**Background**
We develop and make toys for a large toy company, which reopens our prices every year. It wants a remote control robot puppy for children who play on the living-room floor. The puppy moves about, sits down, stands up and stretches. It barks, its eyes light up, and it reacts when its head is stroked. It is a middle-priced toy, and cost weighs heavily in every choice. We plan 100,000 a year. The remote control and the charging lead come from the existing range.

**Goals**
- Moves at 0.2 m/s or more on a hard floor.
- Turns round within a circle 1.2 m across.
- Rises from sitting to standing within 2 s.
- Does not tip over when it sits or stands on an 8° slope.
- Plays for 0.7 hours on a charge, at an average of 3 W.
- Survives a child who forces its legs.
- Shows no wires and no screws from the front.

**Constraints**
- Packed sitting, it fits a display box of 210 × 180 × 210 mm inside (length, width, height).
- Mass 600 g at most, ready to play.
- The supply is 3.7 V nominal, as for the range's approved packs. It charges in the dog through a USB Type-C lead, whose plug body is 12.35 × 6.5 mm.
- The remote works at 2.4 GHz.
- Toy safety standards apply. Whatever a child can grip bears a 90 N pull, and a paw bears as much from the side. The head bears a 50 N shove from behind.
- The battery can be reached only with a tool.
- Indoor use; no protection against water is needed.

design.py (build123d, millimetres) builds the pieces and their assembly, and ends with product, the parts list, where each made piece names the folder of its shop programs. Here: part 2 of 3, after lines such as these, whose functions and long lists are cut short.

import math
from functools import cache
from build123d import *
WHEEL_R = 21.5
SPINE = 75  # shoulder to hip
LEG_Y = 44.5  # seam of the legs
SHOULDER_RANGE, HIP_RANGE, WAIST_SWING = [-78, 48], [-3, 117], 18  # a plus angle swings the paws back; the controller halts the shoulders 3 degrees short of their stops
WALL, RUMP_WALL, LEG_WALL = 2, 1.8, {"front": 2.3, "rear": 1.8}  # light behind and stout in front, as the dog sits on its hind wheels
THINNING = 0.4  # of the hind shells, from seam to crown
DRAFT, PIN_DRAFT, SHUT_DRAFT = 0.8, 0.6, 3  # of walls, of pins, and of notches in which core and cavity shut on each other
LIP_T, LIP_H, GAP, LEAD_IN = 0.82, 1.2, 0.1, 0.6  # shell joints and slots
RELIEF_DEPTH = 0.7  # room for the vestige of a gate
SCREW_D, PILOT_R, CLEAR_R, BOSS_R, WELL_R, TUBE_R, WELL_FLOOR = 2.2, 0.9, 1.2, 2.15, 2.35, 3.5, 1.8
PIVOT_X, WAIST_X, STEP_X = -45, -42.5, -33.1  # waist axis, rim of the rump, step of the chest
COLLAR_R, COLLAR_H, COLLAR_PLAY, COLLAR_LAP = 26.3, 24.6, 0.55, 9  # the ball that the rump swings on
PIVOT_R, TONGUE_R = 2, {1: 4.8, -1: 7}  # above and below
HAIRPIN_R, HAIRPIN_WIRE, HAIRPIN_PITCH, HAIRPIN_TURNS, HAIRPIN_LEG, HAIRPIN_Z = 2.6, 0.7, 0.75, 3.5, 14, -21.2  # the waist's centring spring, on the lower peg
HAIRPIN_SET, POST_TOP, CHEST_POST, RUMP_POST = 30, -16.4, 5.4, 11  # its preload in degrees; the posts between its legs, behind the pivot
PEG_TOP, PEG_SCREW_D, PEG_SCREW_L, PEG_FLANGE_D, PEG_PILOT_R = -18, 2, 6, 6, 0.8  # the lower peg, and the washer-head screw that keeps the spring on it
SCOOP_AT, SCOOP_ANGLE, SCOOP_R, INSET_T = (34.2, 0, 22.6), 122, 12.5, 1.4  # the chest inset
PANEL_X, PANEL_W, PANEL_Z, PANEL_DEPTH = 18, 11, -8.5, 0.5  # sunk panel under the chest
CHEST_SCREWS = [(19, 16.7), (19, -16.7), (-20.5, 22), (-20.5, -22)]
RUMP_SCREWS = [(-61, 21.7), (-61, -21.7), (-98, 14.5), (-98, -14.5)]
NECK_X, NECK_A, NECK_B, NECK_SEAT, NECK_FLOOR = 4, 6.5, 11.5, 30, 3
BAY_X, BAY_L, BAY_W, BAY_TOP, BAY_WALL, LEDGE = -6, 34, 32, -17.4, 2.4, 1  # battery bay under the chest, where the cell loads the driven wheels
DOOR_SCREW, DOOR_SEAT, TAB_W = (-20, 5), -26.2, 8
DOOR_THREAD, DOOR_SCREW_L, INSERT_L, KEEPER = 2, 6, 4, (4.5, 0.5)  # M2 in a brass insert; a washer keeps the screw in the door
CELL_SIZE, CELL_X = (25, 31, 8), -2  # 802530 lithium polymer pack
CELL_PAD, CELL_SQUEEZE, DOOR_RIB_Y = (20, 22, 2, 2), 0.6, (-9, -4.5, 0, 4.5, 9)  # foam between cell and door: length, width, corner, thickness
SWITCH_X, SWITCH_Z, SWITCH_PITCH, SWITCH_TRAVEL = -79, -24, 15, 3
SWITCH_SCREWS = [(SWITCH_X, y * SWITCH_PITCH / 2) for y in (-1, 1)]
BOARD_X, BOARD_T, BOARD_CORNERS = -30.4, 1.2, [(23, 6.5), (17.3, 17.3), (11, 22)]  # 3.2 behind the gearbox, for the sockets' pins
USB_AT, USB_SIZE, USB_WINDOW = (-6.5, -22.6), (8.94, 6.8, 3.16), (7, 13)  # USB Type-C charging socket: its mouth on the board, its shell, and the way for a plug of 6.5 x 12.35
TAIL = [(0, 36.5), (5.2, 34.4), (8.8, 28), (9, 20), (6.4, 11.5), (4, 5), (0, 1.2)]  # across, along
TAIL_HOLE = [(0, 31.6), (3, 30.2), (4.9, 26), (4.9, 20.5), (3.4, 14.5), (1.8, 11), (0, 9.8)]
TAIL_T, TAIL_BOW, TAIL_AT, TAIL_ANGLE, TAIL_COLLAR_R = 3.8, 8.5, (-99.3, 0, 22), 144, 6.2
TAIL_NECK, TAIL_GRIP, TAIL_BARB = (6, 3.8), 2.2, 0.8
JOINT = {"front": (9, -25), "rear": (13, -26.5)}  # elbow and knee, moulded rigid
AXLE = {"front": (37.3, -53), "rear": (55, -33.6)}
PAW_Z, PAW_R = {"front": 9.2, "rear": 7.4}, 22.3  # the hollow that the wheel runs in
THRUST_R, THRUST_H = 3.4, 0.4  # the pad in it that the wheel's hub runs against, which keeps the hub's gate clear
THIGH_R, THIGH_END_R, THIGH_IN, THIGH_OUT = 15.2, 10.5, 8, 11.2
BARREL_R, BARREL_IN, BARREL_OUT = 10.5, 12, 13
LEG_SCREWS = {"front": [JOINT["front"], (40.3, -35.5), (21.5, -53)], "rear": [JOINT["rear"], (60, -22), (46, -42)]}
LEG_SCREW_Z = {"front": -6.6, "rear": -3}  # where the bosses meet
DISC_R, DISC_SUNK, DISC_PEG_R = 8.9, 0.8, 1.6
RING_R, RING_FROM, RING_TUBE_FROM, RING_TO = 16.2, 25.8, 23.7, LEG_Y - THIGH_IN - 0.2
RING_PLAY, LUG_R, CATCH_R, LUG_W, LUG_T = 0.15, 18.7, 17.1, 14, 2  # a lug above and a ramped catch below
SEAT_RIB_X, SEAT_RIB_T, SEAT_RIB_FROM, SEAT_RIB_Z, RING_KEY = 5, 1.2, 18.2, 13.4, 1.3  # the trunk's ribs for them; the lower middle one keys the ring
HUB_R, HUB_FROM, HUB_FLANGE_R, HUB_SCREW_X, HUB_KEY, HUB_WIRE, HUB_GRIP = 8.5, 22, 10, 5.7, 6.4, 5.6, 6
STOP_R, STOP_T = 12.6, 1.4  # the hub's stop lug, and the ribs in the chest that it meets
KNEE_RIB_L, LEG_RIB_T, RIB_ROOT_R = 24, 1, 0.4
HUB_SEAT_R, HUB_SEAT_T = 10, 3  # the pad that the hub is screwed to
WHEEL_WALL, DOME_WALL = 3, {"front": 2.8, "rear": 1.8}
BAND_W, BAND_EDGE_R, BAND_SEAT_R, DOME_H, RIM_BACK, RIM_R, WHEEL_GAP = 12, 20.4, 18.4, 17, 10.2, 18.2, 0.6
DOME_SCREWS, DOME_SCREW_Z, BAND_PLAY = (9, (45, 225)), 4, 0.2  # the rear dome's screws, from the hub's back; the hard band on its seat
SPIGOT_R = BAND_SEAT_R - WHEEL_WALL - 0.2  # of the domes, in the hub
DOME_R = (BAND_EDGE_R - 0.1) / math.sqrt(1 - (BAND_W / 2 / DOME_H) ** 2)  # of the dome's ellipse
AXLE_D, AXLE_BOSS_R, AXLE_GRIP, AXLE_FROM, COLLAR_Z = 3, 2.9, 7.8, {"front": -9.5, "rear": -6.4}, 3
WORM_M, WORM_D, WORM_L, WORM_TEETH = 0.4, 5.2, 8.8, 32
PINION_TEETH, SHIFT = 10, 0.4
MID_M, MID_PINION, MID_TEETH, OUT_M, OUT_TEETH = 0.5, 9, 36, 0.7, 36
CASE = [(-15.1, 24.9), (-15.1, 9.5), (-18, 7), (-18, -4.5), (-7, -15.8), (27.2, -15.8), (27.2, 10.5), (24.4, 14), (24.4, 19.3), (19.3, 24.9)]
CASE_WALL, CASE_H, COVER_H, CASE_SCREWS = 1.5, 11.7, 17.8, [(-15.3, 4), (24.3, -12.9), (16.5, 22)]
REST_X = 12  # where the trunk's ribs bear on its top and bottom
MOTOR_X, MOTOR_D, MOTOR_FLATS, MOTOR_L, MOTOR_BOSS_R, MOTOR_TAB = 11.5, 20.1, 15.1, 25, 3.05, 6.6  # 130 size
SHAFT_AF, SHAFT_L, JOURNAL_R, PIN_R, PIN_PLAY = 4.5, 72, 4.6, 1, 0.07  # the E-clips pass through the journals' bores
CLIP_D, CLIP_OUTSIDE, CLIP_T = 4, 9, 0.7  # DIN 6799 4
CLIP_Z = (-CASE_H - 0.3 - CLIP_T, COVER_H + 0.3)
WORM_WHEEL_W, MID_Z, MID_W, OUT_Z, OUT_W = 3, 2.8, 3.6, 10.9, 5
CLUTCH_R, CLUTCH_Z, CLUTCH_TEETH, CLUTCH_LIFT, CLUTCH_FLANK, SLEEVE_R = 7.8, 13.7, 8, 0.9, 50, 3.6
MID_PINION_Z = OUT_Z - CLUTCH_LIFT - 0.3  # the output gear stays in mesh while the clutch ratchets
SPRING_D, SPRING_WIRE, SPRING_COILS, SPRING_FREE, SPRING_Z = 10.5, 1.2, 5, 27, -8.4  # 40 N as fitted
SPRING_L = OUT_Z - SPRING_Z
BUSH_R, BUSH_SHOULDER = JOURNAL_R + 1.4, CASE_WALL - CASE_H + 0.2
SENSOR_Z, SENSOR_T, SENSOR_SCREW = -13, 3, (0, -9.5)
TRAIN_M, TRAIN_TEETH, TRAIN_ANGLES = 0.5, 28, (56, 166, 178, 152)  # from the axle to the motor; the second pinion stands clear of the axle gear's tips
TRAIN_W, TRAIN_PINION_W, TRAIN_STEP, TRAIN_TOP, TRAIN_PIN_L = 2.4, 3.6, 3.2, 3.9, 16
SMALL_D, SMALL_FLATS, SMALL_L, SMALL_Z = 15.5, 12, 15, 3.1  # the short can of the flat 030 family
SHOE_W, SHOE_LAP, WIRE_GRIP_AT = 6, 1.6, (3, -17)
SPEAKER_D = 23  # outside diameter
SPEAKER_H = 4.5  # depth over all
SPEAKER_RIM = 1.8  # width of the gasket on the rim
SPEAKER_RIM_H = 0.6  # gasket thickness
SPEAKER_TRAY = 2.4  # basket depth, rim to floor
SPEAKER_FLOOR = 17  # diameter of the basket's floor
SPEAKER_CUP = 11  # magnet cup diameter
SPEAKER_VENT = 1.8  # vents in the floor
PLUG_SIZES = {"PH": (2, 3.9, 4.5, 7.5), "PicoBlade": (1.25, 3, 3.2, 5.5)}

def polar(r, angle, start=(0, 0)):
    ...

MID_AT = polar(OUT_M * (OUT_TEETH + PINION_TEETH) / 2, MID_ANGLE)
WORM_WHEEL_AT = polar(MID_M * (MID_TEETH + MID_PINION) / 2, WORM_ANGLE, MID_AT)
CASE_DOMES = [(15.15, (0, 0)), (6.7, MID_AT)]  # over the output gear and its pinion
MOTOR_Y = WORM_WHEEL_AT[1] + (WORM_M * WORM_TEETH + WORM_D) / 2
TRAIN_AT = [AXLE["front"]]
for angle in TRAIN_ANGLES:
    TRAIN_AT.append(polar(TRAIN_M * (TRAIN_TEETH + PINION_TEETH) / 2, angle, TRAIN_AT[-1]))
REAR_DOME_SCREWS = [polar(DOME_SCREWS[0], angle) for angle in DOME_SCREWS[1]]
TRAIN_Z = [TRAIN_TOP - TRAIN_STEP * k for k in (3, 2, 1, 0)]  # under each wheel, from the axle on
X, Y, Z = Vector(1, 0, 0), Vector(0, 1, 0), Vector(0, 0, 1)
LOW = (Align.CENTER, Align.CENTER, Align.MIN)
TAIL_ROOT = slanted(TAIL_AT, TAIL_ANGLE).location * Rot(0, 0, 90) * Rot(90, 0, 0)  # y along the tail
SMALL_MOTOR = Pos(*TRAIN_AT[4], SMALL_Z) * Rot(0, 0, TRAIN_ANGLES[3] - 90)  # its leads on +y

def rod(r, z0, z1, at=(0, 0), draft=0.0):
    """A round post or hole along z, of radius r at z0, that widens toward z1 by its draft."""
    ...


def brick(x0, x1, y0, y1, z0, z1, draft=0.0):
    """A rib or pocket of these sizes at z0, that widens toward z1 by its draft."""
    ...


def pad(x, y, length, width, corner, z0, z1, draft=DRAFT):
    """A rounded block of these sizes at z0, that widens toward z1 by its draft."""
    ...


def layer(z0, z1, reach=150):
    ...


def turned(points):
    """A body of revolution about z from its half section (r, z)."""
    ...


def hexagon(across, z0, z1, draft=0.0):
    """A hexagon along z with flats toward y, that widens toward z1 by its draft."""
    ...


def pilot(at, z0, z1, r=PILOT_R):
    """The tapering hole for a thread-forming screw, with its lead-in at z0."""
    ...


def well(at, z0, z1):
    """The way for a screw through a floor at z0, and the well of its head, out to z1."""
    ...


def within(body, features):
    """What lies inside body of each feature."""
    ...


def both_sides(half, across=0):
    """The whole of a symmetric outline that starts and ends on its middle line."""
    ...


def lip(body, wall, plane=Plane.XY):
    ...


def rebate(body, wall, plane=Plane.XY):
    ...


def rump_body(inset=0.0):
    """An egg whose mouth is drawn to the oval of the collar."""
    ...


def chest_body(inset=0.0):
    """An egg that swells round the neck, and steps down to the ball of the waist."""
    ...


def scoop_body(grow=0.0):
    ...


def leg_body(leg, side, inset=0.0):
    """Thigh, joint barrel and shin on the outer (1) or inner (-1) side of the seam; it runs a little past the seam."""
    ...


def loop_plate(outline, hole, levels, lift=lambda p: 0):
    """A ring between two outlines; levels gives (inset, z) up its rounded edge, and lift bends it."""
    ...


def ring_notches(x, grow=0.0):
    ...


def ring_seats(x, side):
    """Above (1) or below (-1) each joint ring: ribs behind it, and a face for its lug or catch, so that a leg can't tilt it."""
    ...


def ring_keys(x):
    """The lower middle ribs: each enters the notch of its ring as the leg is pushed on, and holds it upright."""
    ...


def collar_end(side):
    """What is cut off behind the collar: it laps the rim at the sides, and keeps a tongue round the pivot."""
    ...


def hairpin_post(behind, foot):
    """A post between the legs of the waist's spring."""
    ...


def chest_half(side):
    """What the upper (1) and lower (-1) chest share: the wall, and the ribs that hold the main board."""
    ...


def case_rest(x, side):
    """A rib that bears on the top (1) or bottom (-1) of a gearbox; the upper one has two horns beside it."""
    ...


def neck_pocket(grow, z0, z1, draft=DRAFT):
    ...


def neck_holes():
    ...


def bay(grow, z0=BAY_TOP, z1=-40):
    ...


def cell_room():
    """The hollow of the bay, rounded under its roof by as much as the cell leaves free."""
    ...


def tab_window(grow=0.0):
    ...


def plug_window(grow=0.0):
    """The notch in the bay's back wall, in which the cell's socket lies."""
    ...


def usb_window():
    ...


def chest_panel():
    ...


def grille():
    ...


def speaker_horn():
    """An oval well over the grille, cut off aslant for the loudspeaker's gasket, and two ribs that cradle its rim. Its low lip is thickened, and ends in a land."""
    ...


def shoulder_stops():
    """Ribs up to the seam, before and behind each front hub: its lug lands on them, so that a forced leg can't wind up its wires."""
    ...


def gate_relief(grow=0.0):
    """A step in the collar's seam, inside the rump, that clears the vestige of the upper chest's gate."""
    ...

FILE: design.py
def make_lower_chest():
    post, (screw_x, screw_y), behind_cell = DOOR_SEAT + KEEPER[1], DOOR_SCREW, CELL_X - CELL_SIZE[0] / 2 - 0.3
    inside = [rod(TUBE_R, 0, -40, at, DRAFT) for at in CHEST_SCREWS] + [bay(BAY_WALL, CASE[4][1] - GAP) - tab_window() - plug_window(), speaker_horn(), *shoulder_stops(), *ring_seats(0, -1)]
    inside += [Pos(x, y) * Rot(0, 0, math.copysign(35, y)) * brick(2.6, 9, -1.5, 1.5, -0.6, -40, DRAFT) for x, y in CHEST_SCREWS[:2]]
    with BuildPart() as shell:
        add(chest_half(-1))
        add(chest_panel() - chest_body(PANEL_DEPTH), mode=Mode.SUBTRACT)
        add(within(chest_body(WALL / 2 + 0.2), inside))
        add((lip(chest_body, WALL) & brick(STEP_X + 6.5, 50, -50, 50, -5, 5)).cut(*(rod(TUBE_R + 0.8, -1, 2, at) for at in CHEST_SCREWS[:2])))
        add(bay(LEDGE + 0.15) - chest_body(WALL + 0.15), mode=Mode.SUBTRACT)
        add(cell_room(), mode=Mode.SUBTRACT)
        add([rod(DOOR_THREAD + 0.9, post, BAY_TOP + 0.5, DOOR_SCREW, DRAFT), brick(screw_x - 3.8, screw_x - 1, screw_y - 2.2, screw_y + 2.2, post + 0.3, BAY_TOP + 0.5, DRAFT)])
        add([brick(behind_cell - 1.2, behind_cell, y * (BAY_W / 2 - 2.6), y * (BAY_W / 2 + 0.6), BAY_TOP - 6.5, BAY_TOP + 0.5, DRAFT) for y in (-1, 1)])  # the cell's end stops
        add([well(at, 0, -40) for at in CHEST_SCREWS] + grille() + [usb_window()], mode=Mode.SUBTRACT)
        add([rod((DOOR_THREAD + 1) / 2, post - 1, post + INSERT_L + 0.6, DOOR_SCREW), rod(CLEAR_R, BAY_TOP, post, DOOR_SCREW, PIN_DRAFT)], mode=Mode.SUBTRACT)
        add([*ring_notches(0), collar_end(-1), gate_relief()], mode=Mode.SUBTRACT)
        add(within(chest_body(WALL / 2 + 0.2), ring_keys(0)))
        add([hairpin_post(CHEST_POST, 1.5 - COLLAR_H), rod(HAIRPIN_R + 0.6, HAIRPIN_Z - HAIRPIN_WIRE / 2 - 0.05, 1 - COLLAR_H, (PIVOT_X, 0), DRAFT)])
        add(rod(PIVOT_R + 0.15, -15, -30, (PIVOT_X, 0)), mode=Mode.SUBTRACT)
    return shell.part


def make_waist_spring():
    """A hairpin: its legs lie on both sides of the chest's and the rump's post, and press them into line. A screw's flange lies over its coil, and keeps it on its peg."""
    rise = HAIRPIN_TURNS * HAIRPIN_PITCH
    coil = Edge.make_helix(HAIRPIN_PITCH, rise, HAIRPIN_R).rotate(Axis.Z, -90)
    with BuildPart() as spring:
        with BuildLine() as wire:
            Line(coil @ 0 - X * HAIRPIN_LEG, coil @ 0)
            add(coil)
            Line(coil @ 1, coil @ 1 - X * HAIRPIN_LEG)
        with BuildSketch(Plane(coil @ 0 - X * HAIRPIN_LEG, z_dir=X)):
            Circle(HAIRPIN_WIRE / 2)
        sweep(path=wire.wire(), transition=Transition.TRANSFORMED)
    return spring.part


def make_battery_door():
    """A patch of the belly: its tab hooks inside the wall, and its ribs press the cell's foam pad."""
    front, under_cell = BAY_X + BAY_L / 2, BAY_TOP - CELL_SIZE[2] - CELL_PAD[3] + CELL_SQUEEZE
    inside = [rod(TUBE_R - 0.2, DOOR_SEAT, -40, DOOR_SCREW, DRAFT) & bay(-0.25)]
    inside += [brick(CELL_X - 9.5, CELL_X + 7.5, y - 0.6, y + 0.6, under_cell, -40, DRAFT) for y in DOOR_RIB_Y]
    tab = brick(front - 4, front + 3.4, -TAB_W / 2, TAB_W / 2, -20, -40) & chest_body(WALL / 2 + 0.2)
    with BuildPart() as door:
        add(bay(LEDGE) & chest_body())
        add(chest_body(WALL), mode=Mode.SUBTRACT)
        add(within(chest_body(WALL / 2 + 0.2), inside))
        add(tab - chest_body(WALL + 1.5) - (brick(front, front + 9, -9, 9, -20, -45) - bay(LEDGE + 0.04) - chest_body(WALL + GAP)))
        add(well(DOOR_SCREW, DOOR_SEAT, -40), mode=Mode.SUBTRACT)
    return door.part


def make_cell_pad():
    with BuildPart() as foam:
        with BuildSketch():
            RectangleRounded(*CELL_PAD[:3])
        extrude(amount=CELL_PAD[3])
    return foam.part


def make_chest_inset():
    """A spoon that fills the chest's window; the neck clamps its tongue, whose gated end stops short of the pocket's wall."""
    with BuildPart() as inset:
        add(scoop_body(INSET_T))
        add(neck_pocket(0, NECK_SEAT, 40, 0) - brick(-20, NECK_X + NECK_A + 0.4, -20, 20, NECK_SEAT + INSET_T, 45))
        add(chest_body(GAP), mode=Mode.INTERSECT)
        add([scoop_body(), *neck_holes(), brick(-20, NECK_X - NECK_A + RELIEF_DEPTH, -20, 20, 0, 45)], mode=Mode.SUBTRACT)
    return inset.part


def beyond_mouth(side):
    return Pos(WAIST_X, 0, 0) * Rot(0, -side * DRAFT, 0) * brick(0, 30, -50, 50, -50, 50)


def rump_half(side):
    """What the upper (1) and lower (-1) rump share: the wall, and the peg of the waist; the lower one carries the spring."""
    tip = COLLAR_H - 2.4 if side > 0 else -PEG_TOP
    r = PIVOT_R - (COLLAR_H - tip) * math.tan(math.radians(PIN_DRAFT))
    peg = Pos(PIVOT_X, 0) * turned([(r, side * z) for r, z in ((0, tip), (r - 0.4, tip), (r, tip + 0.4), (PIVOT_R, COLLAR_H + 0.15), (PIVOT_R + 0.4, COLLAR_H + 0.15), (PIVOT_R + 0.4, COLLAR_H + 2), (0, COLLAR_H + 2))])
    with BuildPart() as half:
        add(rump_body() & layer(0, 50 * side))
        add([Pos(0, 0, side * THINNING) * rump_body(RUMP_WALL), beyond_mouth(side)], mode=Mode.SUBTRACT)
        add(peg)
    return half.part


def make_upper_rump():
    wide, high = TAIL_NECK[0] / 2 + GAP, TAIL_NECK[1] / 2 + GAP
    inside = [rod(BOSS_R, 0, 40, at, 0.6) for at in RUMP_SCREWS] + [case_rest(REST_X - SPINE, 1), *ring_seats(-SPINE, 1)]
    inside.append(TAIL_ROOT * brick(-15, 15, -TAIL_GRIP, 3, -15, 15))
    with BuildPart() as shell:
        add(rump_half(1))
        add(rebate(rump_body, RUMP_WALL) & brick(-150, WAIST_X - 3, -50, 50, -5, 5), mode=Mode.SUBTRACT)
        add(within(rump_body(WALL / 2 + 0.2), inside))
        add(TAIL_ROOT * brick(-15, 15, 0, 5, -15, 15), mode=Mode.SUBTRACT)
        add(TAIL_ROOT * brick(-wide, wide, -TAIL_GRIP - 1, 1, -high, high), mode=Mode.SUBTRACT)
        add([*ring_notches(-SPINE), *(pilot(at, 0, 17 if at[0] > -SPINE else 14) for at in RUMP_SCREWS)], mode=Mode.SUBTRACT)
    return shell.part


def switch_slot():
    return pad(SWITCH_X, 0, 3.8, 4 + SWITCH_TRAVEL, 0.5, SWITCH_Z - 2, -40)


def make_lower_rump():
    inside = [rod(TUBE_R, 0, -40, at, DRAFT) for at in RUMP_SCREWS] + [rod(BOSS_R, SWITCH_Z, -40, at, DRAFT) for at in SWITCH_SCREWS] + [case_rest(REST_X - SPINE, -1), hairpin_post(RUMP_POST, -35), *ring_seats(-SPINE, -1)]
    with BuildPart() as shell:
        add(rump_half(-1))
        add(within(rump_body(WALL / 2 + 0.2), inside))
        add((lip(rump_body, RUMP_WALL) & brick(-150, WAIST_X - 3.5, -50, 50, -5, 5)).cut(*(rod(TUBE_R + 0.8, -1, 2, at) for at in RUMP_SCREWS[2:])))
        add([well(at, 0, -40) for at in RUMP_SCREWS] + [pilot(at, SWITCH_Z, SWITCH_Z - 6.6) for at in SWITCH_SCREWS], mode=Mode.SUBTRACT)
        add([switch_slot(), *ring_notches(-SPINE), pilot((PIVOT_X, 0), PEG_TOP, PEG_TOP - PEG_SCREW_L - 1, PEG_PILOT_R)], mode=Mode.SUBTRACT)
        add(within(rump_body(WALL / 2 + 0.2), ring_keys(-SPINE)))
    return shell.part


def tail_lift(p):
    return TAIL_BOW * (p.Y / TAIL[0][1]) ** 2


def make_tail():
    """A loop on a collar; its barbed foot is pushed through the rump's slot, and collar and foot are solvent-bonded against a child's pull."""
    wide, high = TAIL_NECK[0] / 2, TAIL_NECK[1] / 2
    levels = [(1.2 * (1 - math.cos(a)), TAIL_T / 2 * math.sin(a)) for a in (math.radians(d) for d in range(-81, 82, 27))]
    with BuildPart() as tail:
        add(loop_plate(TAIL, TAIL_HOLE, levels, tail_lift))
        with BuildSketch():
            with BuildLine():
                Polyline((3.2, 4.4), (0, 4.4), (0, 0), (TAIL_COLLAR_R, 0))
                RadiusArc((TAIL_COLLAR_R, 0), (3.2, 4.4), -5.5)
            make_face()
        revolve(axis=Axis.Y)
        with BuildSketch():
            half = [(0, 1), (wide, 1), (wide, -TAIL_GRIP - GAP), (wide + TAIL_BARB, -TAIL_GRIP - GAP), (wide + TAIL_BARB, -TAIL_GRIP - 0.7), (wide - 0.8, -TAIL_GRIP - 3), (0, -TAIL_GRIP - 3)]
            Polygon(*both_sides(half)[::-1], align=None)
        extrude(amount=high, both=True)
    return tail.part


MAIN_BOARD = [(x * a, y * b) for x, y, turn in ((1, 1, 1), (-1, 1, -1), (-1, -1, 1), (1, -1, -1)) for a, b in BOARD_CORNERS[::turn]]


def make_main_board():
    with BuildPart() as board:
        with BuildSketch():
            Polygon(*MAIN_BOARD, align=None)
        extrude(amount=BOARD_T)
    return board.part


# ======== Legs ========
def leg_half(leg, side):
    """The wall of a shell; in an outer shell it stands square on the flat of the paw, and that corner is rounded inside."""
    wall, thinner, room = LEG_WALL[leg], THINNING * (leg == "rear"), leg_body(leg, side, LEG_WALL[leg])
    if side > 0:
        paw = room.faces().filter_by(Plane.XY).sort_by_distance((*AXLE[leg], PAW_Z[leg]))[0]
        room = room.fillet((wall - thinner) / 2, paw.edges().filter_by(GeomType.BSPLINE))
    with BuildPart() as half:
        add(leg_body(leg, side) & layer(0, 30 * side))
        add(Pos(0, 0, side * thinner) * room, mode=Mode.SUBTRACT)
    return half.part


def knee_ribs(side, start):
    """In a hind leg, from the knee's boss up the thigh and down the shin: they carry a side load past the barrel."""
    knee, ribs = Vector(JOINT["rear"]), []
    for end in (Vector(0, 0), Vector(AXLE["rear"])):
        along = Pos(knee) * Rot(0, 0, math.degrees(math.atan2((end - knee).Y, (end - knee).X)))
        ribs.append(along * brick(start, KNEE_RIB_L, -LEG_RIB_T / 2, LEG_RIB_T / 2, side * GAP, side * 20, PIN_DRAFT))
    return ribs


def boss_ribs(leg):
    """In an outer shell, above the lip: they tie the tall bosses to the wall, against a side load on the paw."""
    rib = lambda start: brick(start, THIGH_R, -LEG_RIB_T / 2, LEG_RIB_T / 2, LIP_H + 3 * GAP, 20, PIN_DRAFT)
    in_shin = LEG_SCREWS[leg][1:] if leg == "front" else []
    return [rib(-THIGH_R), *(Pos(x, y) * Rot(0, 0, math.degrees(math.atan2(y - AXLE[leg][1], x - AXLE[leg][0]))) * rib(0) for x, y in in_shin)]


def motor_shoe():
    """An arc that holds the top of the wheel motor's can, and a rib that bears on its face."""
    r = SMALL_D / 2 + 0.05
    with BuildPart() as shoe:
        add(turned([(r + 0.3, -SHOE_LAP), (r + 1.1, -SHOE_LAP), (r + 1.25, 12), (r - 0.15, 12), (r, -SHOE_LAP + 0.4)]))
        add(brick(0, 12, -SHOE_W / 2, SHOE_W / 2, -SHOE_LAP - 1, 13, DRAFT), mode=Mode.INTERSECT)
        add(brick(r - 2.6, r + 0.5, -0.6, 0.6, GAP, 12, DRAFT))
    return shoe.part


@cache
def outer_shell(leg):
    """The outer shell of a right leg: screw bosses, the seat of the disc, the axle's bearing with its thrust pad, and in front the wheel drive's pin seats."""
    body, joint, meet, roof = (lambda inset: leg_body(leg, 1, inset)), JOINT[leg], LEG_SCREW_Z[leg], PAW_Z[leg] - LEG_WALL[leg]
    seat = BARREL_OUT - DISC_SUNK
    inside = [rod(BOSS_R, meet, roof + 0.6, at, DRAFT) for at in LEG_SCREWS[leg][1:]] + [rod(BOSS_R, meet, seat - 1, joint, DRAFT), rod(DISC_PEG_R + 1.3, seat - 5.5, seat - 1, joint, DRAFT)]
    holes = [pilot(at, meet, roof) for at in LEG_SCREWS[leg][1:]] + [pilot(joint, meet, seat), rod(DISC_PEG_R + 0.06, seat + 1, seat - 4.3, joint), rod(DISC_R + GAP, seat, seat + 2, joint)]
    holes.append(rod(AXLE_D / 2 + 0.08, PAW_Z[leg] + 0.5, -1, AXLE[leg], PIN_DRAFT))
    inside += [rod(AXLE_BOSS_R, COLLAR_Z + 1.2, roof + 0.6, AXLE[leg], DRAFT), rod(THRUST_R, PAW_Z[leg] + THRUST_H, PAW_Z[leg] - GAP, AXLE[leg], 45)]
    for x in (-HUB_SCREW_X, HUB_SCREW_X):  # the hub's screws tie both halves of the thigh together
        inside.append(rod(BOSS_R, HUB_SEAT_T - THIGH_IN, THIGH_OUT - 1.1, (x, 0), 0.6))
        holes.append(pilot((x, 0), HUB_SEAT_T - THIGH_IN, THIGH_OUT - 2.6))
    ribs = within(body(1), boss_ribs(leg))
    if leg == "front":
        inside += [rod(1.9, z + TRAIN_W + 0.15, roof + 0.6, at, 0.6) for at, z in zip(TRAIN_AT[1:4], TRAIN_Z[1:])]
        inside += within(body(1), [SMALL_MOTOR * Rot(0, 0, turn) * motor_shoe() for turn in (0, 180)])
        holes += [rod(PIN_R + 0.01, TRAIN_PIN_L / 2 + 0.2, -1, at, PIN_DRAFT) for at in TRAIN_AT[1:4]]
    else:
        ribs += within(body(1), knee_ribs(1, BOSS_R - 0.6))
    with BuildPart() as shell:
        add(leg_half(leg, 1))
        for rib in ribs:
            add(rib)
            if leg == "rear":  # its thin wall would crack along a sharp root
                fillet([root for root in shell.edges(Select.NEW) if root.length > 2 * LEG_RIB_T], RIB_ROOT_R)
        add(rebate(body, LEG_WALL[leg]), mode=Mode.SUBTRACT)
        add(inside)
        for hole in holes:
            add(hole, mode=Mode.SUBTRACT)
    return shell.part


def motor_outline(grow):
    with BuildSketch() as outline:
        Circle(SMALL_D / 2 + grow)
        Rectangle(SMALL_D + 9, SMALL_FLATS + 2 * grow, mode=Mode.INTERSECT)
    return outline.sketch


@cache
def inner_shell(leg):
    """The inner shell of a right leg: screw wells, the keyed seat of the hub, and in front the cradle of the wheel drive."""
    body, meet = (lambda inset: leg_body(leg, -1, inset)), LEG_SCREW_Z[leg]
    inside = [rod(TUBE_R, meet, -20, at, DRAFT) for at in LEG_SCREWS[leg]] + [rod(HUB_SEAT_R, HUB_SEAT_T - THIGH_IN, -20, draft=20)]
    inside.append(rod(AXLE_BOSS_R, TRAIN_Z[0] - 0.6 if leg == "front" else -2, -20, AXLE[leg], DRAFT))
    holes = [well(at, meet, -20) for at in LEG_SCREWS[leg]] + [hexagon(HUB_KEY + GAP, -THIGH_IN - 1, -4)] + [rod(CLEAR_R, -THIGH_IN - 1, -4, (x, 0)) for x in (-HUB_SCREW_X, HUB_SCREW_X)]
    holes.append(rod(AXLE_D / 2 + 0.08, AXLE_FROM[leg] - 0.2, 0, AXLE[leg], PIN_DRAFT))
    if leg == "front":
        with BuildPart() as cradle:
            extrude(Pos(0, 0, -SMALL_L + 6) * motor_outline(1.7), amount=-9, taper=-DRAFT)
            add(brick(-4.2, 4.2, 4, 10, -SMALL_L, 0, DRAFT), mode=Mode.SUBTRACT)
        inside += [SMALL_MOTOR * cradle.part, *(rod(1, -0.5, -20, (WIRE_GRIP_AT[0] + x, WIRE_GRIP_AT[1]), DRAFT) for x in (-2, 2))]  # the motor's wires wedge between two posts
        inside += [rod(1.95, z - TRAIN_PINION_W - 0.15, -20, at, 0.6) for at, z in zip(TRAIN_AT[1:4], TRAIN_Z[1:])]
        holes += [rod(PIN_R + 0.01, -TRAIN_PIN_L / 2 - GAP, 1, at, PIN_DRAFT) for at in TRAIN_AT[1:4]]
        with BuildPart() as seat:
            extrude(Pos(0, 0, -SMALL_L) * motor_outline(0.05), amount=7, taper=-0.6)
            add(rod(2.6, -SMALL_L - 0.9, -SMALL_L + 1))
        holes.append(SMALL_MOTOR * seat.part)
        holes.append(pad(0, -HUB_WIRE + 0.6, 3.6, 4.6, 1.2, -THIGH_IN - 1, -4, 0))
    else:
        inside += knee_ribs(-1, WELL_R + 0.4)
    with BuildPart() as shell:
        add(leg_half(leg, -1))
        add(within(body(1), inside))
        add(lip(body, LEG_WALL[leg]))
        for hole in holes:
            add(hole, mode=Mode.SUBTRACT)
    return shell.part


def handed(shell, side):
    with BuildPart() as piece:
        add(shell)
        if side > 0:
            mirror(about=Plane.XY, mode=Mode.REPLACE)
    return piece.part


def make_front_right_outer_shell():
    return handed(outer_shell("front"), -1)


def make_front_left_outer_shell():
    return handed(outer_shell("front"), 1)


def make_front_right_inner_shell():
    return handed(inner_shell("front"), -1)


def make_front_left_inner_shell():
    return handed(inner_shell("front"), 1)


def make_rear_right_outer_shell():
    return handed(outer_shell("rear"), -1)


def make_rear_left_outer_shell():
    return handed(outer_shell("rear"), 1)


def make_rear_right_inner_shell():
    return handed(inner_shell("rear"), -1)


def make_rear_left_inner_shell():
    return handed(inner_shell("rear"), 1)


def make_joint_disc():
    """A button with a raised rim, on a peg; it is solvent-bonded, so that no child picks it out."""
    with BuildPart() as disc:
        add(turned([(0, -4), (DISC_PEG_R - 0.3, -4), (DISC_PEG_R, -3.6), (DISC_PEG_R, 0), (DISC_R, 0), (DISC_R, 1.2), (DISC_R - 0.4, 1.6), (DISC_R - 1.3, 1.6), (DISC_R - 1.7, 1.1), (4.6, 1.1), (4.2, 1.45), (0, 1.45)]))
    return disc.part


def hub_radius(z):
    return HUB_R + (RING_TO - z) * math.tan(math.radians(0.6))


def make_joint_ring():
    """The blue ring, shut in the trunk's seam: its inner tube bears the leg hub; lug and catch keep ring and leg in the trunk, and a notch keeps it from turning."""
    web, bore, back = RING_TO - 1.6, lambda z: hub_radius(z) + 0.12, RING_FROM + LUG_T
    lug = turned([(RING_R - 1, RING_FROM), (LUG_R, RING_FROM), (LUG_R, back - LEAD_IN), (LUG_R - LEAD_IN, back), (RING_R - 1, back)])
    catch = turned([(RING_R - 1, RING_FROM), (RING_R + 0.2, RING_FROM), (CATCH_R, back - 0.7), (CATCH_R, back), (RING_R - 1, back)])
    with BuildPart() as ring:
        add([part & brick(-LUG_W / 2, LUG_W / 2, 0, y * (LUG_R + 1), 0, RING_TO) for part, y in ((lug, 1), (catch, -1))])
        add(turned([(bore(RING_TUBE_FROM) + 0.3, RING_TUBE_FROM), (bore(RING_TUBE_FROM) + 1.4, RING_TUBE_FROM), (bore(RING_TUBE_FROM) + 1.55, web), (RING_R - 1.75, web), (RING_R - 1.6, RING_FROM),
                    (RING_R + 0.06, RING_FROM), (RING_R - 0.06, RING_TO - 0.5), (RING_R - 0.5, RING_TO), (bore(RING_TO), RING_TO), (bore(RING_TUBE_FROM + 0.3), RING_TUBE_FROM + 0.3)]))
        fillet(ring.edges().filter_by_position(Axis.Z, web - GAP, web + GAP), (RING_TO - web) / 2)
        add([Rot(0, 0, 60 * k) * brick(HUB_R + 1, RING_R - 1, -0.48, 0.48, RING_FROM + 0.5, web + 0.5, 0.6) for k in range(6)])
        add(brick(-SEAT_RIB_T / 2 - GAP, SEAT_RIB_T / 2 + GAP, -LUG_R, -SEAT_RIB_Z, RING_FROM + RING_KEY + 0.2, RING_FROM - 1, 18), mode=Mode.SUBTRACT)
    return ring.part


def make_leg_hub():
    """Hexagon bore, tight at its floor and widening toward its mouth; hexagon key and two screw holes for the leg, two slots for wires, and a stop lug on +y."""
    face, flange, free = LEG_Y - THIGH_IN, RING_TUBE_FROM - 0.15, (SHOULDER_RANGE[1] - SHOULDER_RANGE[0]) / 2
    with BuildPart() as hub:
        with BuildSketch(Plane.XY.offset(HUB_FROM)):
            Polygon((0, 0), polar(2 * STOP_R, free), polar(2 * STOP_R, 180 - free), align=None)
            Circle(STOP_R, mode=Mode.INTERSECT)
        extrude(amount=flange - HUB_FROM)
        add(turned([(0, HUB_FROM), (HUB_FLANGE_R, HUB_FROM), (HUB_FLANGE_R, flange), (hub_radius(flange), flange), (hub_radius(face - 0.4), face - 0.4), (HUB_R - 0.4, face), (0, face)]))
        add(hexagon(HUB_KEY, face, face + HUB_SEAT_T - 0.2))
        add([hexagon(SHAFT_AF - 0.04, HUB_FROM - 1, SHAFT_L / 2), hexagon(SHAFT_AF - 0.03, face - HUB_GRIP, HUB_FROM - 1, PIN_DRAFT)], mode=Mode.SUBTRACT)
        add([rod(SHAFT_AF / 2 + 0.9, HUB_FROM, HUB_FROM + 0.7, draft=-45), rod(1, face + HUB_SEAT_T, SHAFT_L / 2 - 1, draft=PIN_DRAFT)], mode=Mode.SUBTRACT)
        with BuildSketch(Plane.XY.offset(HUB_FROM)):
            for middle in (90, 270):
                SlotArc(Edge.make_three_point_arc(*(polar(HUB_WIRE, middle + a) for a in (-33, 0, 33))), 3.5)
        extrude(amount=face - HUB_FROM, taper=0.6, mode=Mode.SUBTRACT)
        add([rod(CLEAR_R - 0.05, HUB_FROM - 1, face + 1, (x, 0), PIN_DRAFT) for x in (-HUB_SCREW_X, HUB_SCREW_X)], mode=Mode.SUBTRACT)
    return hub.part


# ======== Wheels ========
def band_keys(grow):
    """Four ribs that key the band to the hub."""
    return [Rot(0, 0, 90 * k + 45) * brick(BAND_SEAT_R - 0.8, BAND_SEAT_R + 0.8 + grow, -0.8 - grow, 0.8 + grow, -BAND_W / 2 - grow, BAND_W / 2 + grow, -0.6) for k in range(4)]

def make_wheel_hub():
    """All four are alike: a front dome is screwed to the middle post, a rear dome through the two wells."""
    edge, floor, bore = BAND_W / 2, WHEEL_WALL - RIM_BACK, BAND_SEAT_R - WHEEL_WALL
    with BuildPart() as hub:
        with BuildSketch(Plane.XZ):
            with BuildLine():
                Polyline((BAND_EDGE_R - 0.1, -edge), (BAND_SEAT_R + 0.08, -edge), (BAND_SEAT_R - 0.08, edge), (bore + 0.3, edge), (bore, edge - 0.4),
                         (bore - 0.15, -edge), (bore - 0.9, floor), (3.2, floor), (3, edge), (0, edge), (0, -RIM_BACK), (RIM_R, -RIM_BACK))
                RadiusArc((RIM_R, -RIM_BACK), (BAND_EDGE_R - 0.1, -edge), -WHEEL_R)
            make_face()
        revolve(axis=Axis.Z)
        add(band_keys(0))
        add([Rot(0, 0, 90 * k) * brick(2.5, BAND_SEAT_R - 1, -0.6, 0.6, 0, floor - 0.5, DRAFT) for k in range(4)])
        add([rod(TUBE_R, DOME_SCREW_Z, floor - 0.5, at, DRAFT) for at in REAR_DOME_SCREWS])
        add([well(at, DOME_SCREW_Z, -RIM_BACK - 1) for at in REAR_DOME_SCREWS], mode=Mode.SUBTRACT)
        seat, end = AXLE_D / 2 - 0.04, -RIM_BACK + AXLE_GRIP + 0.2
        add([turned([(0, -RIM_BACK - 0.1), (seat + 0.5, -RIM_BACK - 0.1), (seat, 0.4 - RIM_BACK), (seat, end), (0, end)]), pilot((0, 0), edge, end - 1)], mode=Mode.SUBTRACT)
    return hub.part


def wheel_band(play):
    edge = BAND_W / 2
    with BuildPart() as band:
        with BuildSketch(Plane.XZ):
            with BuildLine():
                ThreePointArc((BAND_EDGE_R, -edge), (WHEEL_R, 0), (BAND_EDGE_R, edge))
                Polyline((BAND_EDGE_R, edge), (BAND_SEAT_R + play - 0.08, edge), (BAND_SEAT_R + play + 0.08, -edge), (BAND_EDGE_R, -edge))
            make_face()
        revolve(axis=Axis.Z)
        add(band_keys(play + 0.04), mode=Mode.SUBTRACT)
    return band.part


def make_front_tyre():
    return wheel_band(0.04)


def make_rear_band():
    return wheel_band(BAND_PLAY)


def wheel_dome(wall):
    """A cap with a spigot that enters the hub."""
    edge, spigot = BAND_W / 2, SPIGOT_R

    def curve(inset, start):
        """An ellipse from the height start up to the axis."""
        wide, high = DOME_R - inset, DOME_H - inset
        first = math.degrees(math.asin(start / high))
        return [(wide * c, high * s) for c, s in (polar(1, first + (90 - first) * k / 10) for k in range(10))] + [(0, high)]

    inner = curve(wall, (DOME_H - wall) * math.sqrt(1 - ((spigot - 1.35) / (DOME_R - wall)) ** 2))
    with BuildPart() as dome:
        with BuildSketch(Plane.XZ):
            with BuildLine():
                outside, inside = Spline(curve(0, edge)), Spline(inner)
                Line(outside @ 1, inside @ 1)
                Polyline(inside @ 0, (spigot - 1.2, edge - 3), (spigot - 0.3, edge - 3), (spigot, edge - 2.5), (spigot, edge), outside @ 0)
            make_face()
        revolve(axis=Axis.Z)
    return dome.part


def make_front_dome():
    with BuildPart() as dome:
        add(wheel_dome(DOME_WALL["front"]))
        add(rod(TUBE_R, BAND_W / 2, DOME_H - 1, draft=DRAFT))
        add(well((0, 0), BAND_W / 2, DOME_H + 1), mode=Mode.SUBTRACT)
    return dome.part


def make_rear_dome():
    """Smooth outside: it is screwed from the hub's back."""
    r, edge, crown = SPIGOT_R, BAND_W / 2, DOME_H * math.sqrt(1 - ((DOME_SCREWS[0] + BOSS_R + 0.3) / DOME_R) ** 2) - 0.15
    with BuildPart() as dome:
        add(wheel_dome(DOME_WALL["rear"]))
        add(turned([(r, edge), (r + 2.7, edge), (r + 1.5, edge + 2.1), (r + 0.3, edge + 2.1)]), mode=Mode.SUBTRACT)
        add([rod(BOSS_R, DOME_SCREW_Z, crown, at, DRAFT) for at in REAR_DOME_SCREWS])
        add([pilot(at, DOME_SCREW_Z, crown - 0.9) for at in REAR_DOME_SCREWS], mode=Mode.SUBTRACT)
    return dome.part


def axle_profile(leg):
    """Half section of an axle in its leg: it runs in both shells, with a collar under the outer bearing."""
    r, start, end = AXLE_D / 2, AXLE_FROM[leg], PAW_Z[leg] + WHEEL_GAP + AXLE_GRIP
    return [(0, start), (r - 0.3, start), (r, start + 0.5), (r, COLLAR_Z - 0.3), (r + 0.5, COLLAR_Z), (r + 0.5, COLLAR_Z + 1), (r, COLLAR_Z + 1), (r, end - 0.5), (r - 0.3, end), (0, end)]


def make_front_axle():
    with BuildPart() as axle:
        add(turned(axle_profile("front")))
    return axle.part


def make_rear_axle():
    with BuildPart() as axle:
        add(turned(axle_profile("rear")))
    return axle.part


# ======== Gears ========
def teeth(count, module, shift, z0, z1):
    """A 20 degree involute wheel with one tooth on +x, thinned for moulding."""
    pitch, press = count * module / 2, math.radians(20)
    base, root, tip = pitch * math.cos(press), pitch + module * (shift - 1.25), pitch + module * (shift + (0.9 if shift > 0 else 1))
    involute = lambda a: math.tan(a) - a
    half = lambda r: math.degrees((math.pi / 2 + 2 * shift * math.tan(press) - 0.12) / count + involute(press) - involute(math.acos(min(base / r, 1))))
    start = max(base, root) if base > root + 0.08 else root
    radii, edges = (start, (start + tip) / 2, tip), []
    for k in range(count):
        middle = 360 * k / count
        rise, fall = ([polar(r, middle + way * half(r)) for r in radii] for way in (-1, 1))
        feet = [polar(root, middle - half(start)), polar(root, middle + half(start)), polar(root, middle + 360 / count - half(start))]
        edges += [Edge.make_three_point_arc(*rise), Edge.make_line(rise[2], fall[2]), Edge.make_three_point_arc(*fall[::-1]), Edge.make_line(feet[1], feet[2])]
        if start > root:
            edges += [Edge.make_line(feet[0], rise[0]), Edge.make_line(fall[0], feet[1])]
    return Solid.extrude(Pos(0, 0, z0) * Face(Wire(edges)), Z * (z1 - z0))


def meshed(phase, toward, count, other):
    """The turn of a wheel of other teeth, which lies in the direction toward from one of count teeth at phase."""
    return toward + 180 + 180 / other + (toward - phase) * count / other


def make_worm_wheel():
    with BuildPart() as gear:
        add(teeth(WORM_TEETH, WORM_M, 0, -WORM_WHEEL_W / 2, WORM_WHEEL_W / 2))
        add(teeth(MID_PINION, MID_M, SHIFT, WORM_WHEEL_W / 2, MID_Z + MID_W + 0.3))
        add(rod(PIN_R + PIN_PLAY, -5, 20), mode=Mode.SUBTRACT)
    return gear.part


def make_middle_gear():
    with BuildPart() as gear:
        add(teeth(MID_TEETH, MID_M, -SHIFT, MID_Z, MID_Z + MID_W))
        add(rod(4.6, MID_PINION_Z, MID_Z + MID_W, draft=DRAFT))
        add(teeth(PINION_TEETH, OUT_M, SHIFT, MID_PINION_Z, COVER_H - CASE_WALL - 0.2))
        add(turned([(2.2, MID_Z), (6.6, MID_Z), (6.5, MID_Z + 1.6), (3.3, MID_Z + 1.6), (3.25, MID_PINION_Z - 2.2), (2.3, MID_PINION_Z - 2.2)]), mode=Mode.SUBTRACT)
        add(rod(PIN_R + PIN_PLAY, -5, 20), mode=Mode.SUBTRACT)
    return gear.part


def clutch_teeth(grow):
    """Ramped face teeth that point toward the spring."""
    tip, inner = 0.6 + grow, SLEEVE_R + 1.1
    root = tip + (CLUTCH_LIFT + 0.1) / math.tan(math.radians(CLUTCH_FLANK))
    section = Face(Wire.make_polygon([(inner - 3 * grow, y, CLUTCH_Z + z) for y, z in ((-root, 0.1), (root, 0.1), (tip, -CLUTCH_LIFT - grow), (-tip, -CLUTCH_LIFT - grow))]))
    return [Rot(0, 0, 360 * k / CLUTCH_TEETH) * Solid.extrude(section, X * (CLUTCH_R - 0.3 - inner + 6 * grow)) for k in range(CLUTCH_TEETH)]


def make_output_gear():
    """Rides on the clutch plate's sleeve; the spring holds its pockets on the plate's teeth, and it backs off them if a leg is forced."""
    top = OUT_Z + OUT_W
    with BuildPart() as gear:
        add(teeth(OUT_TEETH, OUT_M, -SHIFT, OUT_Z, top))
        add([rod(CLUTCH_R + 1.4, CLUTCH_Z, top + 1, draft=2), rod(SLEEVE_R + GAP, 0, 25), *clutch_teeth(0.04)], mode=Mode.SUBTRACT)
    return gear.part


def make_clutch_plate():
    """Is pushed on the hexagon, lies against its E-clip, and is the cross shaft's journal in the cover."""
    back, end = COVER_H - CASE_WALL - 0.2, OUT_Z - 3
    with BuildPart() as plate:
        add(turned([(0, end), (SLEEVE_R - 0.3, end), (SLEEVE_R - 0.06, end + 0.5), (SLEEVE_R, CLUTCH_Z), (CLUTCH_R, CLUTCH_Z), (CLUTCH_R, back - 0.4), (JOURNAL_R + 1, back - 0.4), (JOURNAL_R + 1, back),
                    (JOURNAL_R, back), (JOURNAL_R, CLIP_Z[1] - 0.3), (JOURNAL_R - 0.3, CLIP_Z[1]), (0, CLIP_Z[1])]))
        add(clutch_teeth(0))
        add([hexagon(SHAFT_AF - 0.04, 0, 20), hexagon(SHAFT_AF + 0.04, CLUTCH_Z - 1, 0, PIN_DRAFT)], mode=Mode.SUBTRACT)
    return plate.part


def make_spring_bush():
    """The seat of the clutch spring, and the cross shaft's journal in the gearbox."""
    foot = CLIP_Z[0] + CLIP_T
    with BuildPart() as bush:
        add(turned([(0, foot), (JOURNAL_R - 0.3, foot), (JOURNAL_R, foot + 0.3), (JOURNAL_R, BUSH_SHOULDER), (BUSH_R, BUSH_SHOULDER), (BUSH_R, SPRING_Z), (3.85, SPRING_Z), (3.6, SPRING_Z + 3), (0, SPRING_Z + 3)]))
        add(hexagon(SHAFT_AF + 0.15, -20, 0), mode=Mode.SUBTRACT)
    return bush.part


def make_clutch_spring():
    with BuildPart() as spring:
        Cylinder(SPRING_D / 2, SPRING_L, align=LOW)
        Cylinder(SPRING_D / 2 - SPRING_WIRE, SPRING_L, align=LOW, mode=Mode.SUBTRACT)
    return spring.part


GROOVE_W, SHAFT_CHAMFER = CLIP_T + 0.05, 0.5
GROOVES = (CLIP_Z[0] - 0.05, CLIP_Z[1])


def make_cross_shaft():
    end, r = SHAFT_L / 2, SHAFT_AF / math.sqrt(3) + 0.1
    with BuildPart() as shaft:
        add(hexagon(SHAFT_AF, -end, end))
        add(turned([(0, -end), (r - SHAFT_CHAMFER - 0.1, -end), (r, -end + SHAFT_CHAMFER + 0.1), (r, end - SHAFT_CHAMFER - 0.1), (r - SHAFT_CHAMFER - 0.1, end), (0, end)]), mode=Mode.INTERSECT)
        add([turned([(CLIP_D / 2, z), (5, z), (5, z + GROOVE_W), (CLIP_D / 2, z + GROOVE_W)]) for z in GROOVES], mode=Mode.SUBTRACT)
    return shaft.part


def case_dome(r, at, inset):
    """A rise of the cover, rounded at its top by one wall more outside than inside."""
    with BuildPart() as dome:
        add(rod(r - inset, CASE_H - 3, COVER_H - inset, at, -DRAFT))
        fillet(dome.edges().group_by(Axis.Z)[-1], 1.5 * CASE_WALL - inset)
    return dome.part


def case_body(side, inset=0.0):
    """The outside of a gearbox half, or with inset the room in it; the cover half rises over the output gear. Its inside corners are rounded."""
    with BuildPart() as body:
        with BuildSketch() as outline:
            Polygon(*CASE, align=None)
            if inset:
                offset(amount=-inset, kind=Kind.INTERSECTION)
            fillet(outline.vertices(), max(2 - inset, 1))
        extrude(amount=CASE_H - inset, dir=(0, 0, side), taper=0.6)
        if inset == CASE_WALL:
            fillet(body.edges().group_by(Axis.Z)[-1 if side > 0 else 0], CASE_WALL / 2)
        if side > 0:
            add([case_dome(r, at, inset) for r, at in CASE_DOMES])
            if not inset:
                fillet(body.faces().filter_by(Plane.XY).sort_by(Axis.Z)[1].inner_wires()[0].edges(), CASE_WALL / 3)
    return body.part


def motor_notches(grow=0.0):
    """Seats of the motor's two bearing bosses, and slots for its tabs."""
    rear = MOTOR_X - MOTOR_L
    return [Pos(0, MOTOR_Y) * Rot(0, 90, 0) * rod(MOTOR_BOSS_R + 0.05 + grow, rear - 3, MOTOR_X + 1.8)] + [brick(rear - 3, rear + 0.4, MOTOR_Y - 1.4 - grow, MOTOR_Y + 1.4 + grow, way * (MOTOR_TAB + 0.8 + grow), 0, SHUT_DRAFT) for way in (-1, 1)]


def case_half(side):
    """What both halves share: walls, the motor's bulkhead, screw bosses, the journal's bore."""
    floor = side * (CASE_H - CASE_WALL + 0.5)
    with BuildPart() as half:
        add(case_body(side))
        add(case_body(side, CASE_WALL), mode=Mode.SUBTRACT)
        add(brick(MOTOR_X + 0.15, MOTOR_X + 1.4, MOTOR_Y - 4.4, CASE[0][1] - 1, 0, floor, 0.6))
        add([rod(BOSS_R, 0, floor, at, 0.6) for at in CASE_SCREWS])
        add([*motor_notches(), rod(JOURNAL_R + 0.12, side * 5, side * 25)], mode=Mode.SUBTRACT)
    return half.part


PIN_FROM = -10


def make_gearbox_base():
    floor = -CASE_H + CASE_WALL - 0.5
    with BuildPart() as base:
        add(case_half(-1))
        add([rod(2.2, -WORM_WHEEL_W / 2 - 0.15, floor, WORM_WHEEL_AT, DRAFT), rod(2, MID_Z - 0.15, floor, MID_AT, DRAFT)])
        add([rod(BOSS_R, -6, floor, SENSOR_SCREW, DRAFT), rod(BOSS_R, SENSOR_Z, floor, SENSOR_SCREW, DRAFT)])
        add([rod(PIN_R - 0.015, PIN_FROM, 5, at) for at in (WORM_WHEEL_AT, MID_AT)], mode=Mode.SUBTRACT)
        add([rod(PIN_R + 0.01, PIN_FROM + 5, 5, at, PIN_DRAFT) for at in (WORM_WHEEL_AT, MID_AT)], mode=Mode.SUBTRACT)
        add([pilot(SENSOR_SCREW, SENSOR_Z, -5), *(rod(CLEAR_R - 0.05, -CASE_H - 0.5, 1, at, PIN_DRAFT) for at in CASE_SCREWS)], mode=Mode.SUBTRACT)
    return base.part


def make_gearbox_cover():
    with BuildPart() as cover:
        add(case_half(1))
        add(rod(2.2, MID_Z + MID_W + 0.45, CASE_H - 1, WORM_WHEEL_AT, DRAFT))
        add([rod(PIN_R + 0.02, CASE_H - 1.2, 0, WORM_WHEEL_AT, PIN_DRAFT), rod(PIN_R + 0.04, 0, 25, MID_AT)], mode=Mode.SUBTRACT)
        add([pilot(at, 0, CASE_H - CASE_WALL) for at in CASE_SCREWS], mode=Mode.SUBTRACT)
    return cover.part


def make_step_gear():
    """All six are alike: the wheel on z = 0, its pinion below."""
    with BuildPart() as gear:
        add(teeth(TRAIN_TEETH, TRAIN_M, -SHIFT, 0, TRAIN_W))
        add(teeth(PINION_TEETH, TRAIN_M, SHIFT, -TRAIN_PINION_W, 0))
        add(rod(PIN_R + PIN_PLAY, -5, 5), mode=Mode.SUBTRACT)
    return gear.part


def make_axle_gear():
    with BuildPart() as gear:
        add(teeth(TRAIN_TEETH, TRAIN_M, -SHIFT, -0.3, TRAIN_W + 0.3))
        add(rod(AXLE_D / 2 - 0.04, -5, 5), mode=Mode.SUBTRACT)
    return gear.part


# ======== Bought parts ========
def make_leg_motor():
    """130 size: front face on z = 0, flats toward y."""
    with BuildPart() as motor:
        for size, top, length in ((0, 0, MOTOR_L - 5), (1, 5 - MOTOR_L, 5)):  # steel can, plastic end cap
            with BuildSketch(Plane.XY.offset(top)):
                Circle((MOTOR_D - size) / 2)
                Rectangle(MOTOR_D + 1, MOTOR_FLATS - size, mode=Mode.INTERSECT)
            extrude(amount=-length)
        fillet(motor.faces().sort_by(Axis.Z)[-1].edges(), 0.9)
        add(rod(MOTOR_BOSS_R, -MOTOR_L - 1.5, 1.6))
        add([brick(x - 0.2, x + 0.2, -1, 1, -MOTOR_L - 3, -MOTOR_L) for x in (-MOTOR_TAB, MOTOR_TAB)])
        add(rod(1.02, -2.6, 3), mode=Mode.SUBTRACT)
    return motor.part


def make_leg_motor_shaft():
    with BuildPart() as shaft:
        add(turned([(0, -2.5), (1, -2.5), (1, 8.8), (0.8, 9), (0, 9)]))
    return shaft.part


WORM_FROM = 1.9


def make_worm():
    """Single start, right-handed; its crest lies on +x at z = 0."""
    lead, tip, root = math.pi * WORM_M, WORM_D / 2 + WORM_M, WORM_D / 2 - 1.25 * WORM_M
    half = lambda r: 360 * (lead / 4 - 0.015 - (r - WORM_D / 2) * math.tan(math.radians(20))) / lead
    radii = [root + (tip - root) * k / 8 for k in range(9)]
    edges = [Edge.make_spline([(*polar(r, way * half(r)), 0) for r in radii]) for way in (-1, 1)]
    edges += [Edge.make_three_point_arc(polar(r, -half(r)), polar(r, middle), polar(r, half(r))) for r, middle in ((tip, 0), (root, 180))]
    turn = Solid.extrude_linear_with_rotation(Face(Wire(edges), [Wire.make_circle(0.98)]), (0, 0, 0), (0, 0, lead / 2), 180)
    count = round(2 * WORM_L / lead)
    flanks = [face for k in range(count) for face in (Pos(0, 0, k * lead / 2) * Rot(0, 0, 180 * k) * turn).faces() if face.geom_type != GeomType.PLANE or not 0.1 < face.center().Z < count * lead / 2 - 0.1]
    with BuildPart() as worm:
        add(Solid(Shell(flanks)))
    return worm.part


def make_wheel_motor():
    """Front face on z = 0, flats toward y, two tabs beside the end cap."""
    with BuildPart() as motor:
        extrude(motor_outline(0), amount=-SMALL_L)
        fillet(motor.faces().sort_by(Axis.Z)[-1].edges(), 0.6)
        add(rod(2, -SMALL_L - 0.7, 0.6))
        add([brick(x - 0.7, x + 0.7, SMALL_FLATS / 2, SMALL_FLATS / 2 + 1.2, -SMALL_L + 1.8, -SMALL_L + 2.1) for x in (-2.5, 2.5)])
        add(rod(0.77, -2.6, 3), mode=Mode.SUBTRACT)
    return motor.part


def make_wheel_motor_shaft():
    with BuildPart() as shaft:
        add(rod(0.75, -2.5, 3.4))
    return shaft.part


def make_motor_pinion():
    with BuildPart() as pinion:
        add(teeth(PINION_TEETH, TRAIN_M, SHIFT, 0.8, 3.6))
        add(rod(0.73, 0, 5), mode=Mode.SUBTRACT)
    return pinion.part


SENSOR_PINS = (-2.5, 0, 2.5)


def make_sensor_body():
    with BuildPart() as body:
        with BuildSketch():
            RectangleRounded(13, 13, 2)
            with Locations((0, SENSOR_SCREW[1] / 2)):
                SlotCenterToCenter(-SENSOR_SCREW[1], 5.4, rotation=90)
            Circle(3.55, mode=Mode.SUBTRACT)
            with Locations(SENSOR_SCREW):
                Circle(CLEAR_R, mode=Mode.SUBTRACT)
        extrude(amount=-SENSOR_T)
        add([brick(x - 0.5, x + 0.5, 6.5, 9, -1.65, -1.35) for x in SENSOR_PINS])
    return body.part


def make_sensor_rotor():
    with BuildPart() as rotor:
        add(rod(3.5, 0, -SENSOR_T))
        add(hexagon(SHAFT_AF + 0.04, -5, 1), mode=Mode.SUBTRACT)
    return rotor.part


def make_speaker_basket():
    a, b, g = SPEAKER_D / 2 - SPEAKER_RIM - 0.8, SPEAKER_FLOOR / 2, -SPEAKER_RIM_H
    with BuildPart() as basket:
        with BuildSketch(Plane.XZ):  # 0.5 mm sheet, pressed to a tray with a flat rim
            with BuildLine():
                Polyline((0, -SPEAKER_TRAY), (b, -SPEAKER_TRAY), (a, g), (SPEAKER_D / 2, g), (SPEAKER_D / 2, g - 0.5), (a + 0.5, g - 0.5), (b + 0.4, -SPEAKER_TRAY - 0.5), (0, -SPEAKER_TRAY - 0.5), close=True)
            make_face()
        revolve(axis=Axis.Z)
        with PolarLocations((SPEAKER_CUP + SPEAKER_FLOOR) / 4, 6):
            Cylinder(SPEAKER_VENT / 2, 100, mode=Mode.SUBTRACT)
        with Locations((0, 0, -SPEAKER_H)):
            Cylinder(SPEAKER_CUP / 2, SPEAKER_H - SPEAKER_TRAY, align=(Align.CENTER, Align.CENTER, Align.MIN))  # the magnet in its cup
        fillet(basket.edges().group_by(Axis.Z)[0], 0.5)
    return basket.part


def make_speaker_cone():
    a, g, c = SPEAKER_D / 2 - SPEAKER_RIM, -SPEAKER_RIM_H, SPEAKER_CUP * 0.36
    roll, low = 0.07 * SPEAKER_D, -SPEAKER_TRAY + 0.6
    with BuildPart() as cone:
        with BuildSketch(Plane.XZ):  # rim, roll, cone and dome: one curve drawn twice, 0.25 mm apart
            with BuildLine():
                for up in (0, 0.25):
                    Line((a - 0.02, g + up), (a - 0.8, g + up))
                    ThreePointArc((a - 0.8, g + up), (a - 0.8 - roll / 2, g + up + 0.1 * roll), (a - 0.8 - roll, g + up))
                    Line((a - 0.8 - roll, g + up), (c, low + up))
                    ThreePointArc((c, low + up), (c / 2, low + up + 0.19 * c), (0, low + up + 0.25 * c))
                Line((a - 0.02, g), (a - 0.02, g + 0.25))
                Line((0, low + 0.25 * c), (0, low + 0.25 * c + 0.25))
            make_face()
        revolve(axis=Axis.Z)
    return cone.part


def make_speaker_gasket():
    with BuildPart() as gasket:
        Cylinder(SPEAKER_D / 2, SPEAKER_RIM_H, align=(Align.CENTER, Align.CENTER, Align.MAX))
        Cylinder(SPEAKER_D / 2 - SPEAKER_RIM, SPEAKER_RIM_H, align=(Align.CENTER, Align.CENTER, Align.MAX), mode=Mode.SUBTRACT)
    return gasket.part


def make_speaker_terminals():
    wide = (SPEAKER_FLOOR - SPEAKER_CUP) / 2 - 0.6
    with BuildPart() as terminals:
        with Locations((0, -(SPEAKER_FLOOR + SPEAKER_CUP) / 4, -SPEAKER_TRAY - 0.5)):
            Box(SPEAKER_CUP * 0.38, wide, 0.6, align=(Align.CENTER, Align.CENTER, Align.MAX))
        with Locations((-SPEAKER_CUP * 0.1, -(SPEAKER_FLOOR + SPEAKER_CUP) / 4, -SPEAKER_TRAY - 1.1), (SPEAKER_CUP * 0.1, -(SPEAKER_FLOOR + SPEAKER_CUP) / 4, -SPEAKER_TRAY - 1.1)):
            Cylinder(min(wide, SPEAKER_CUP * 0.2) * 0.4, 0.2, align=(Align.CENTER, Align.CENTER, Align.MAX))  # solder
    return terminals.part


def make_cell():
    with BuildPart() as cell:
        Box(*CELL_SIZE)
        fillet(cell.edges().filter_by(Axis.Y), 2)
    return cell.part


def make_charge_socket():
    """USB Type-C, for power only: on z = 0, its mouth on y = 0, facing -y."""
    wide, long, high = USB_SIZE
    with BuildPart() as socket:
        with BuildSketch(Plane.XZ):
            with Locations((0, high / 2)):
                RectangleRounded(wide, high, 1.3)
        extrude(amount=-long)
        with BuildSketch(Plane.XZ):
            with Locations((0, high / 2)):
                RectangleRounded(wide - 0.6, high - 0.6, 1)
                Rectangle(6.7, 0.7, mode=Mode.SUBTRACT)
        extrude(amount=0.6 - long, mode=Mode.SUBTRACT)
    return socket.part


def make_switch_body():
    """Panel slide switch: flange on z = 0, body above, sliding along y."""
    with BuildPart() as body:
        with BuildSketch():
            RectangleRounded(5.8, SWITCH_PITCH + 4.5, 1.2)
            with Locations((0, SWITCH_PITCH / 2), (0, -SWITCH_PITCH / 2)):
                Circle(CLEAR_R, mode=Mode.SUBTRACT)
        extrude(amount=0.5)
        Box(5.8, 10.4, 5.2, align=LOW)
        add([brick(-0.7, 0.7, y - 0.2, y + 0.2, 5.2, 7.4) for y in (-3, 0, 3)])
        add(brick(-1.6, 1.6, -1.5 - SWITCH_TRAVEL / 2, 1.5 + SWITCH_TRAVEL / 2, -1, 1.5), mode=Mode.SUBTRACT)
    return body.part


def make_switch_lever():
    with BuildPart() as lever:
        add(brick(-1.5, 1.5, -1.5, 1.5, -9, 1.45))
    return lever.part


def plug_pair(family, ways):
    """A keyed socket with its plug in: on z = 0, its row along y."""
    pitch, ends, wide, high = PLUG_SIZES[family]
    length = (ways - 1) * pitch + ends
    with BuildPart() as plug:
        Box(wide, length, high - 1.3, align=LOW)
        Box(wide - 1, length - 0.8, high, align=LOW)
        add(brick(wide / 2 - 0.5, wide, -length / 5, length / 5, 1.5, high), mode=Mode.SUBTRACT)
    return plug.part


def tapping_screw(length):
    with BuildPart() as screw:
        add(turned([(0, -length), (0.2, -length), (SCREW_D / 2, 1.76 - length), (SCREW_D / 2, 0), (2.1, 0), (2.1, 1.05), (1.4, 1.8), (0, 1.8)]))
        add([Rot(0, 0, a) * brick(-1.1, 1.1, -0.25, 0.25, 0.7, 2) for a in (0, 90)], mode=Mode.SUBTRACT)
    return screw.part


def make_waist_screw():
    """A tapping screw whose pan head has a flange."""
    r, flange = PEG_SCREW_D / 2, PEG_FLANGE_D / 2
    with BuildPart() as screw:
        add(turned([(0, -PEG_SCREW_L), (r - 0.3, -PEG_SCREW_L), (r, 0.8 - PEG_SCREW_L), (r, 0), (flange, 0), (flange, 0.5), (1.8, 0.5), (1.8, 1.2), (1.3, 1.8), (0, 1.8)]))
        add([Rot(0, 0, a) * brick(-1, 1, -0.25, 0.25, 0.7, 2) for a in (0, 90)], mode=Mode.SUBTRACT)
    return screw.part


def make_door_screw():
    with BuildPart() as screw:
        add(turned([(0, -DOOR_SCREW_L), (0.75, -DOOR_SCREW_L), (DOOR_THREAD / 2, 0.25 - DOOR_SCREW_L), (DOOR_THREAD / 2, 0), (2, 0), (2, 0.7), (1.2, 1.6), (0, 1.6)]))
        add([Rot(0, 0, a) * brick(-1, 1, -0.25, 0.25, 0.6, 2) for a in (0, 90)], mode=Mode.SUBTRACT)
    return screw.part


def door_screw_ring(outside, length):
    """The insert, or the washer that grips the screw's thread."""
    with BuildPart() as ring:
        add(rod(outside / 2, 0, -length))
        add(rod(DOOR_THREAD / 2, 1, -length - 1), mode=Mode.SUBTRACT)
    return ring.part


def dowel(length):
    with BuildPart() as pin:
        Cylinder(PIN_R, length, align=LOW)
        chamfer(pin.edges().filter_by(GeomType.CIRCLE), 0.2)
    return pin.part
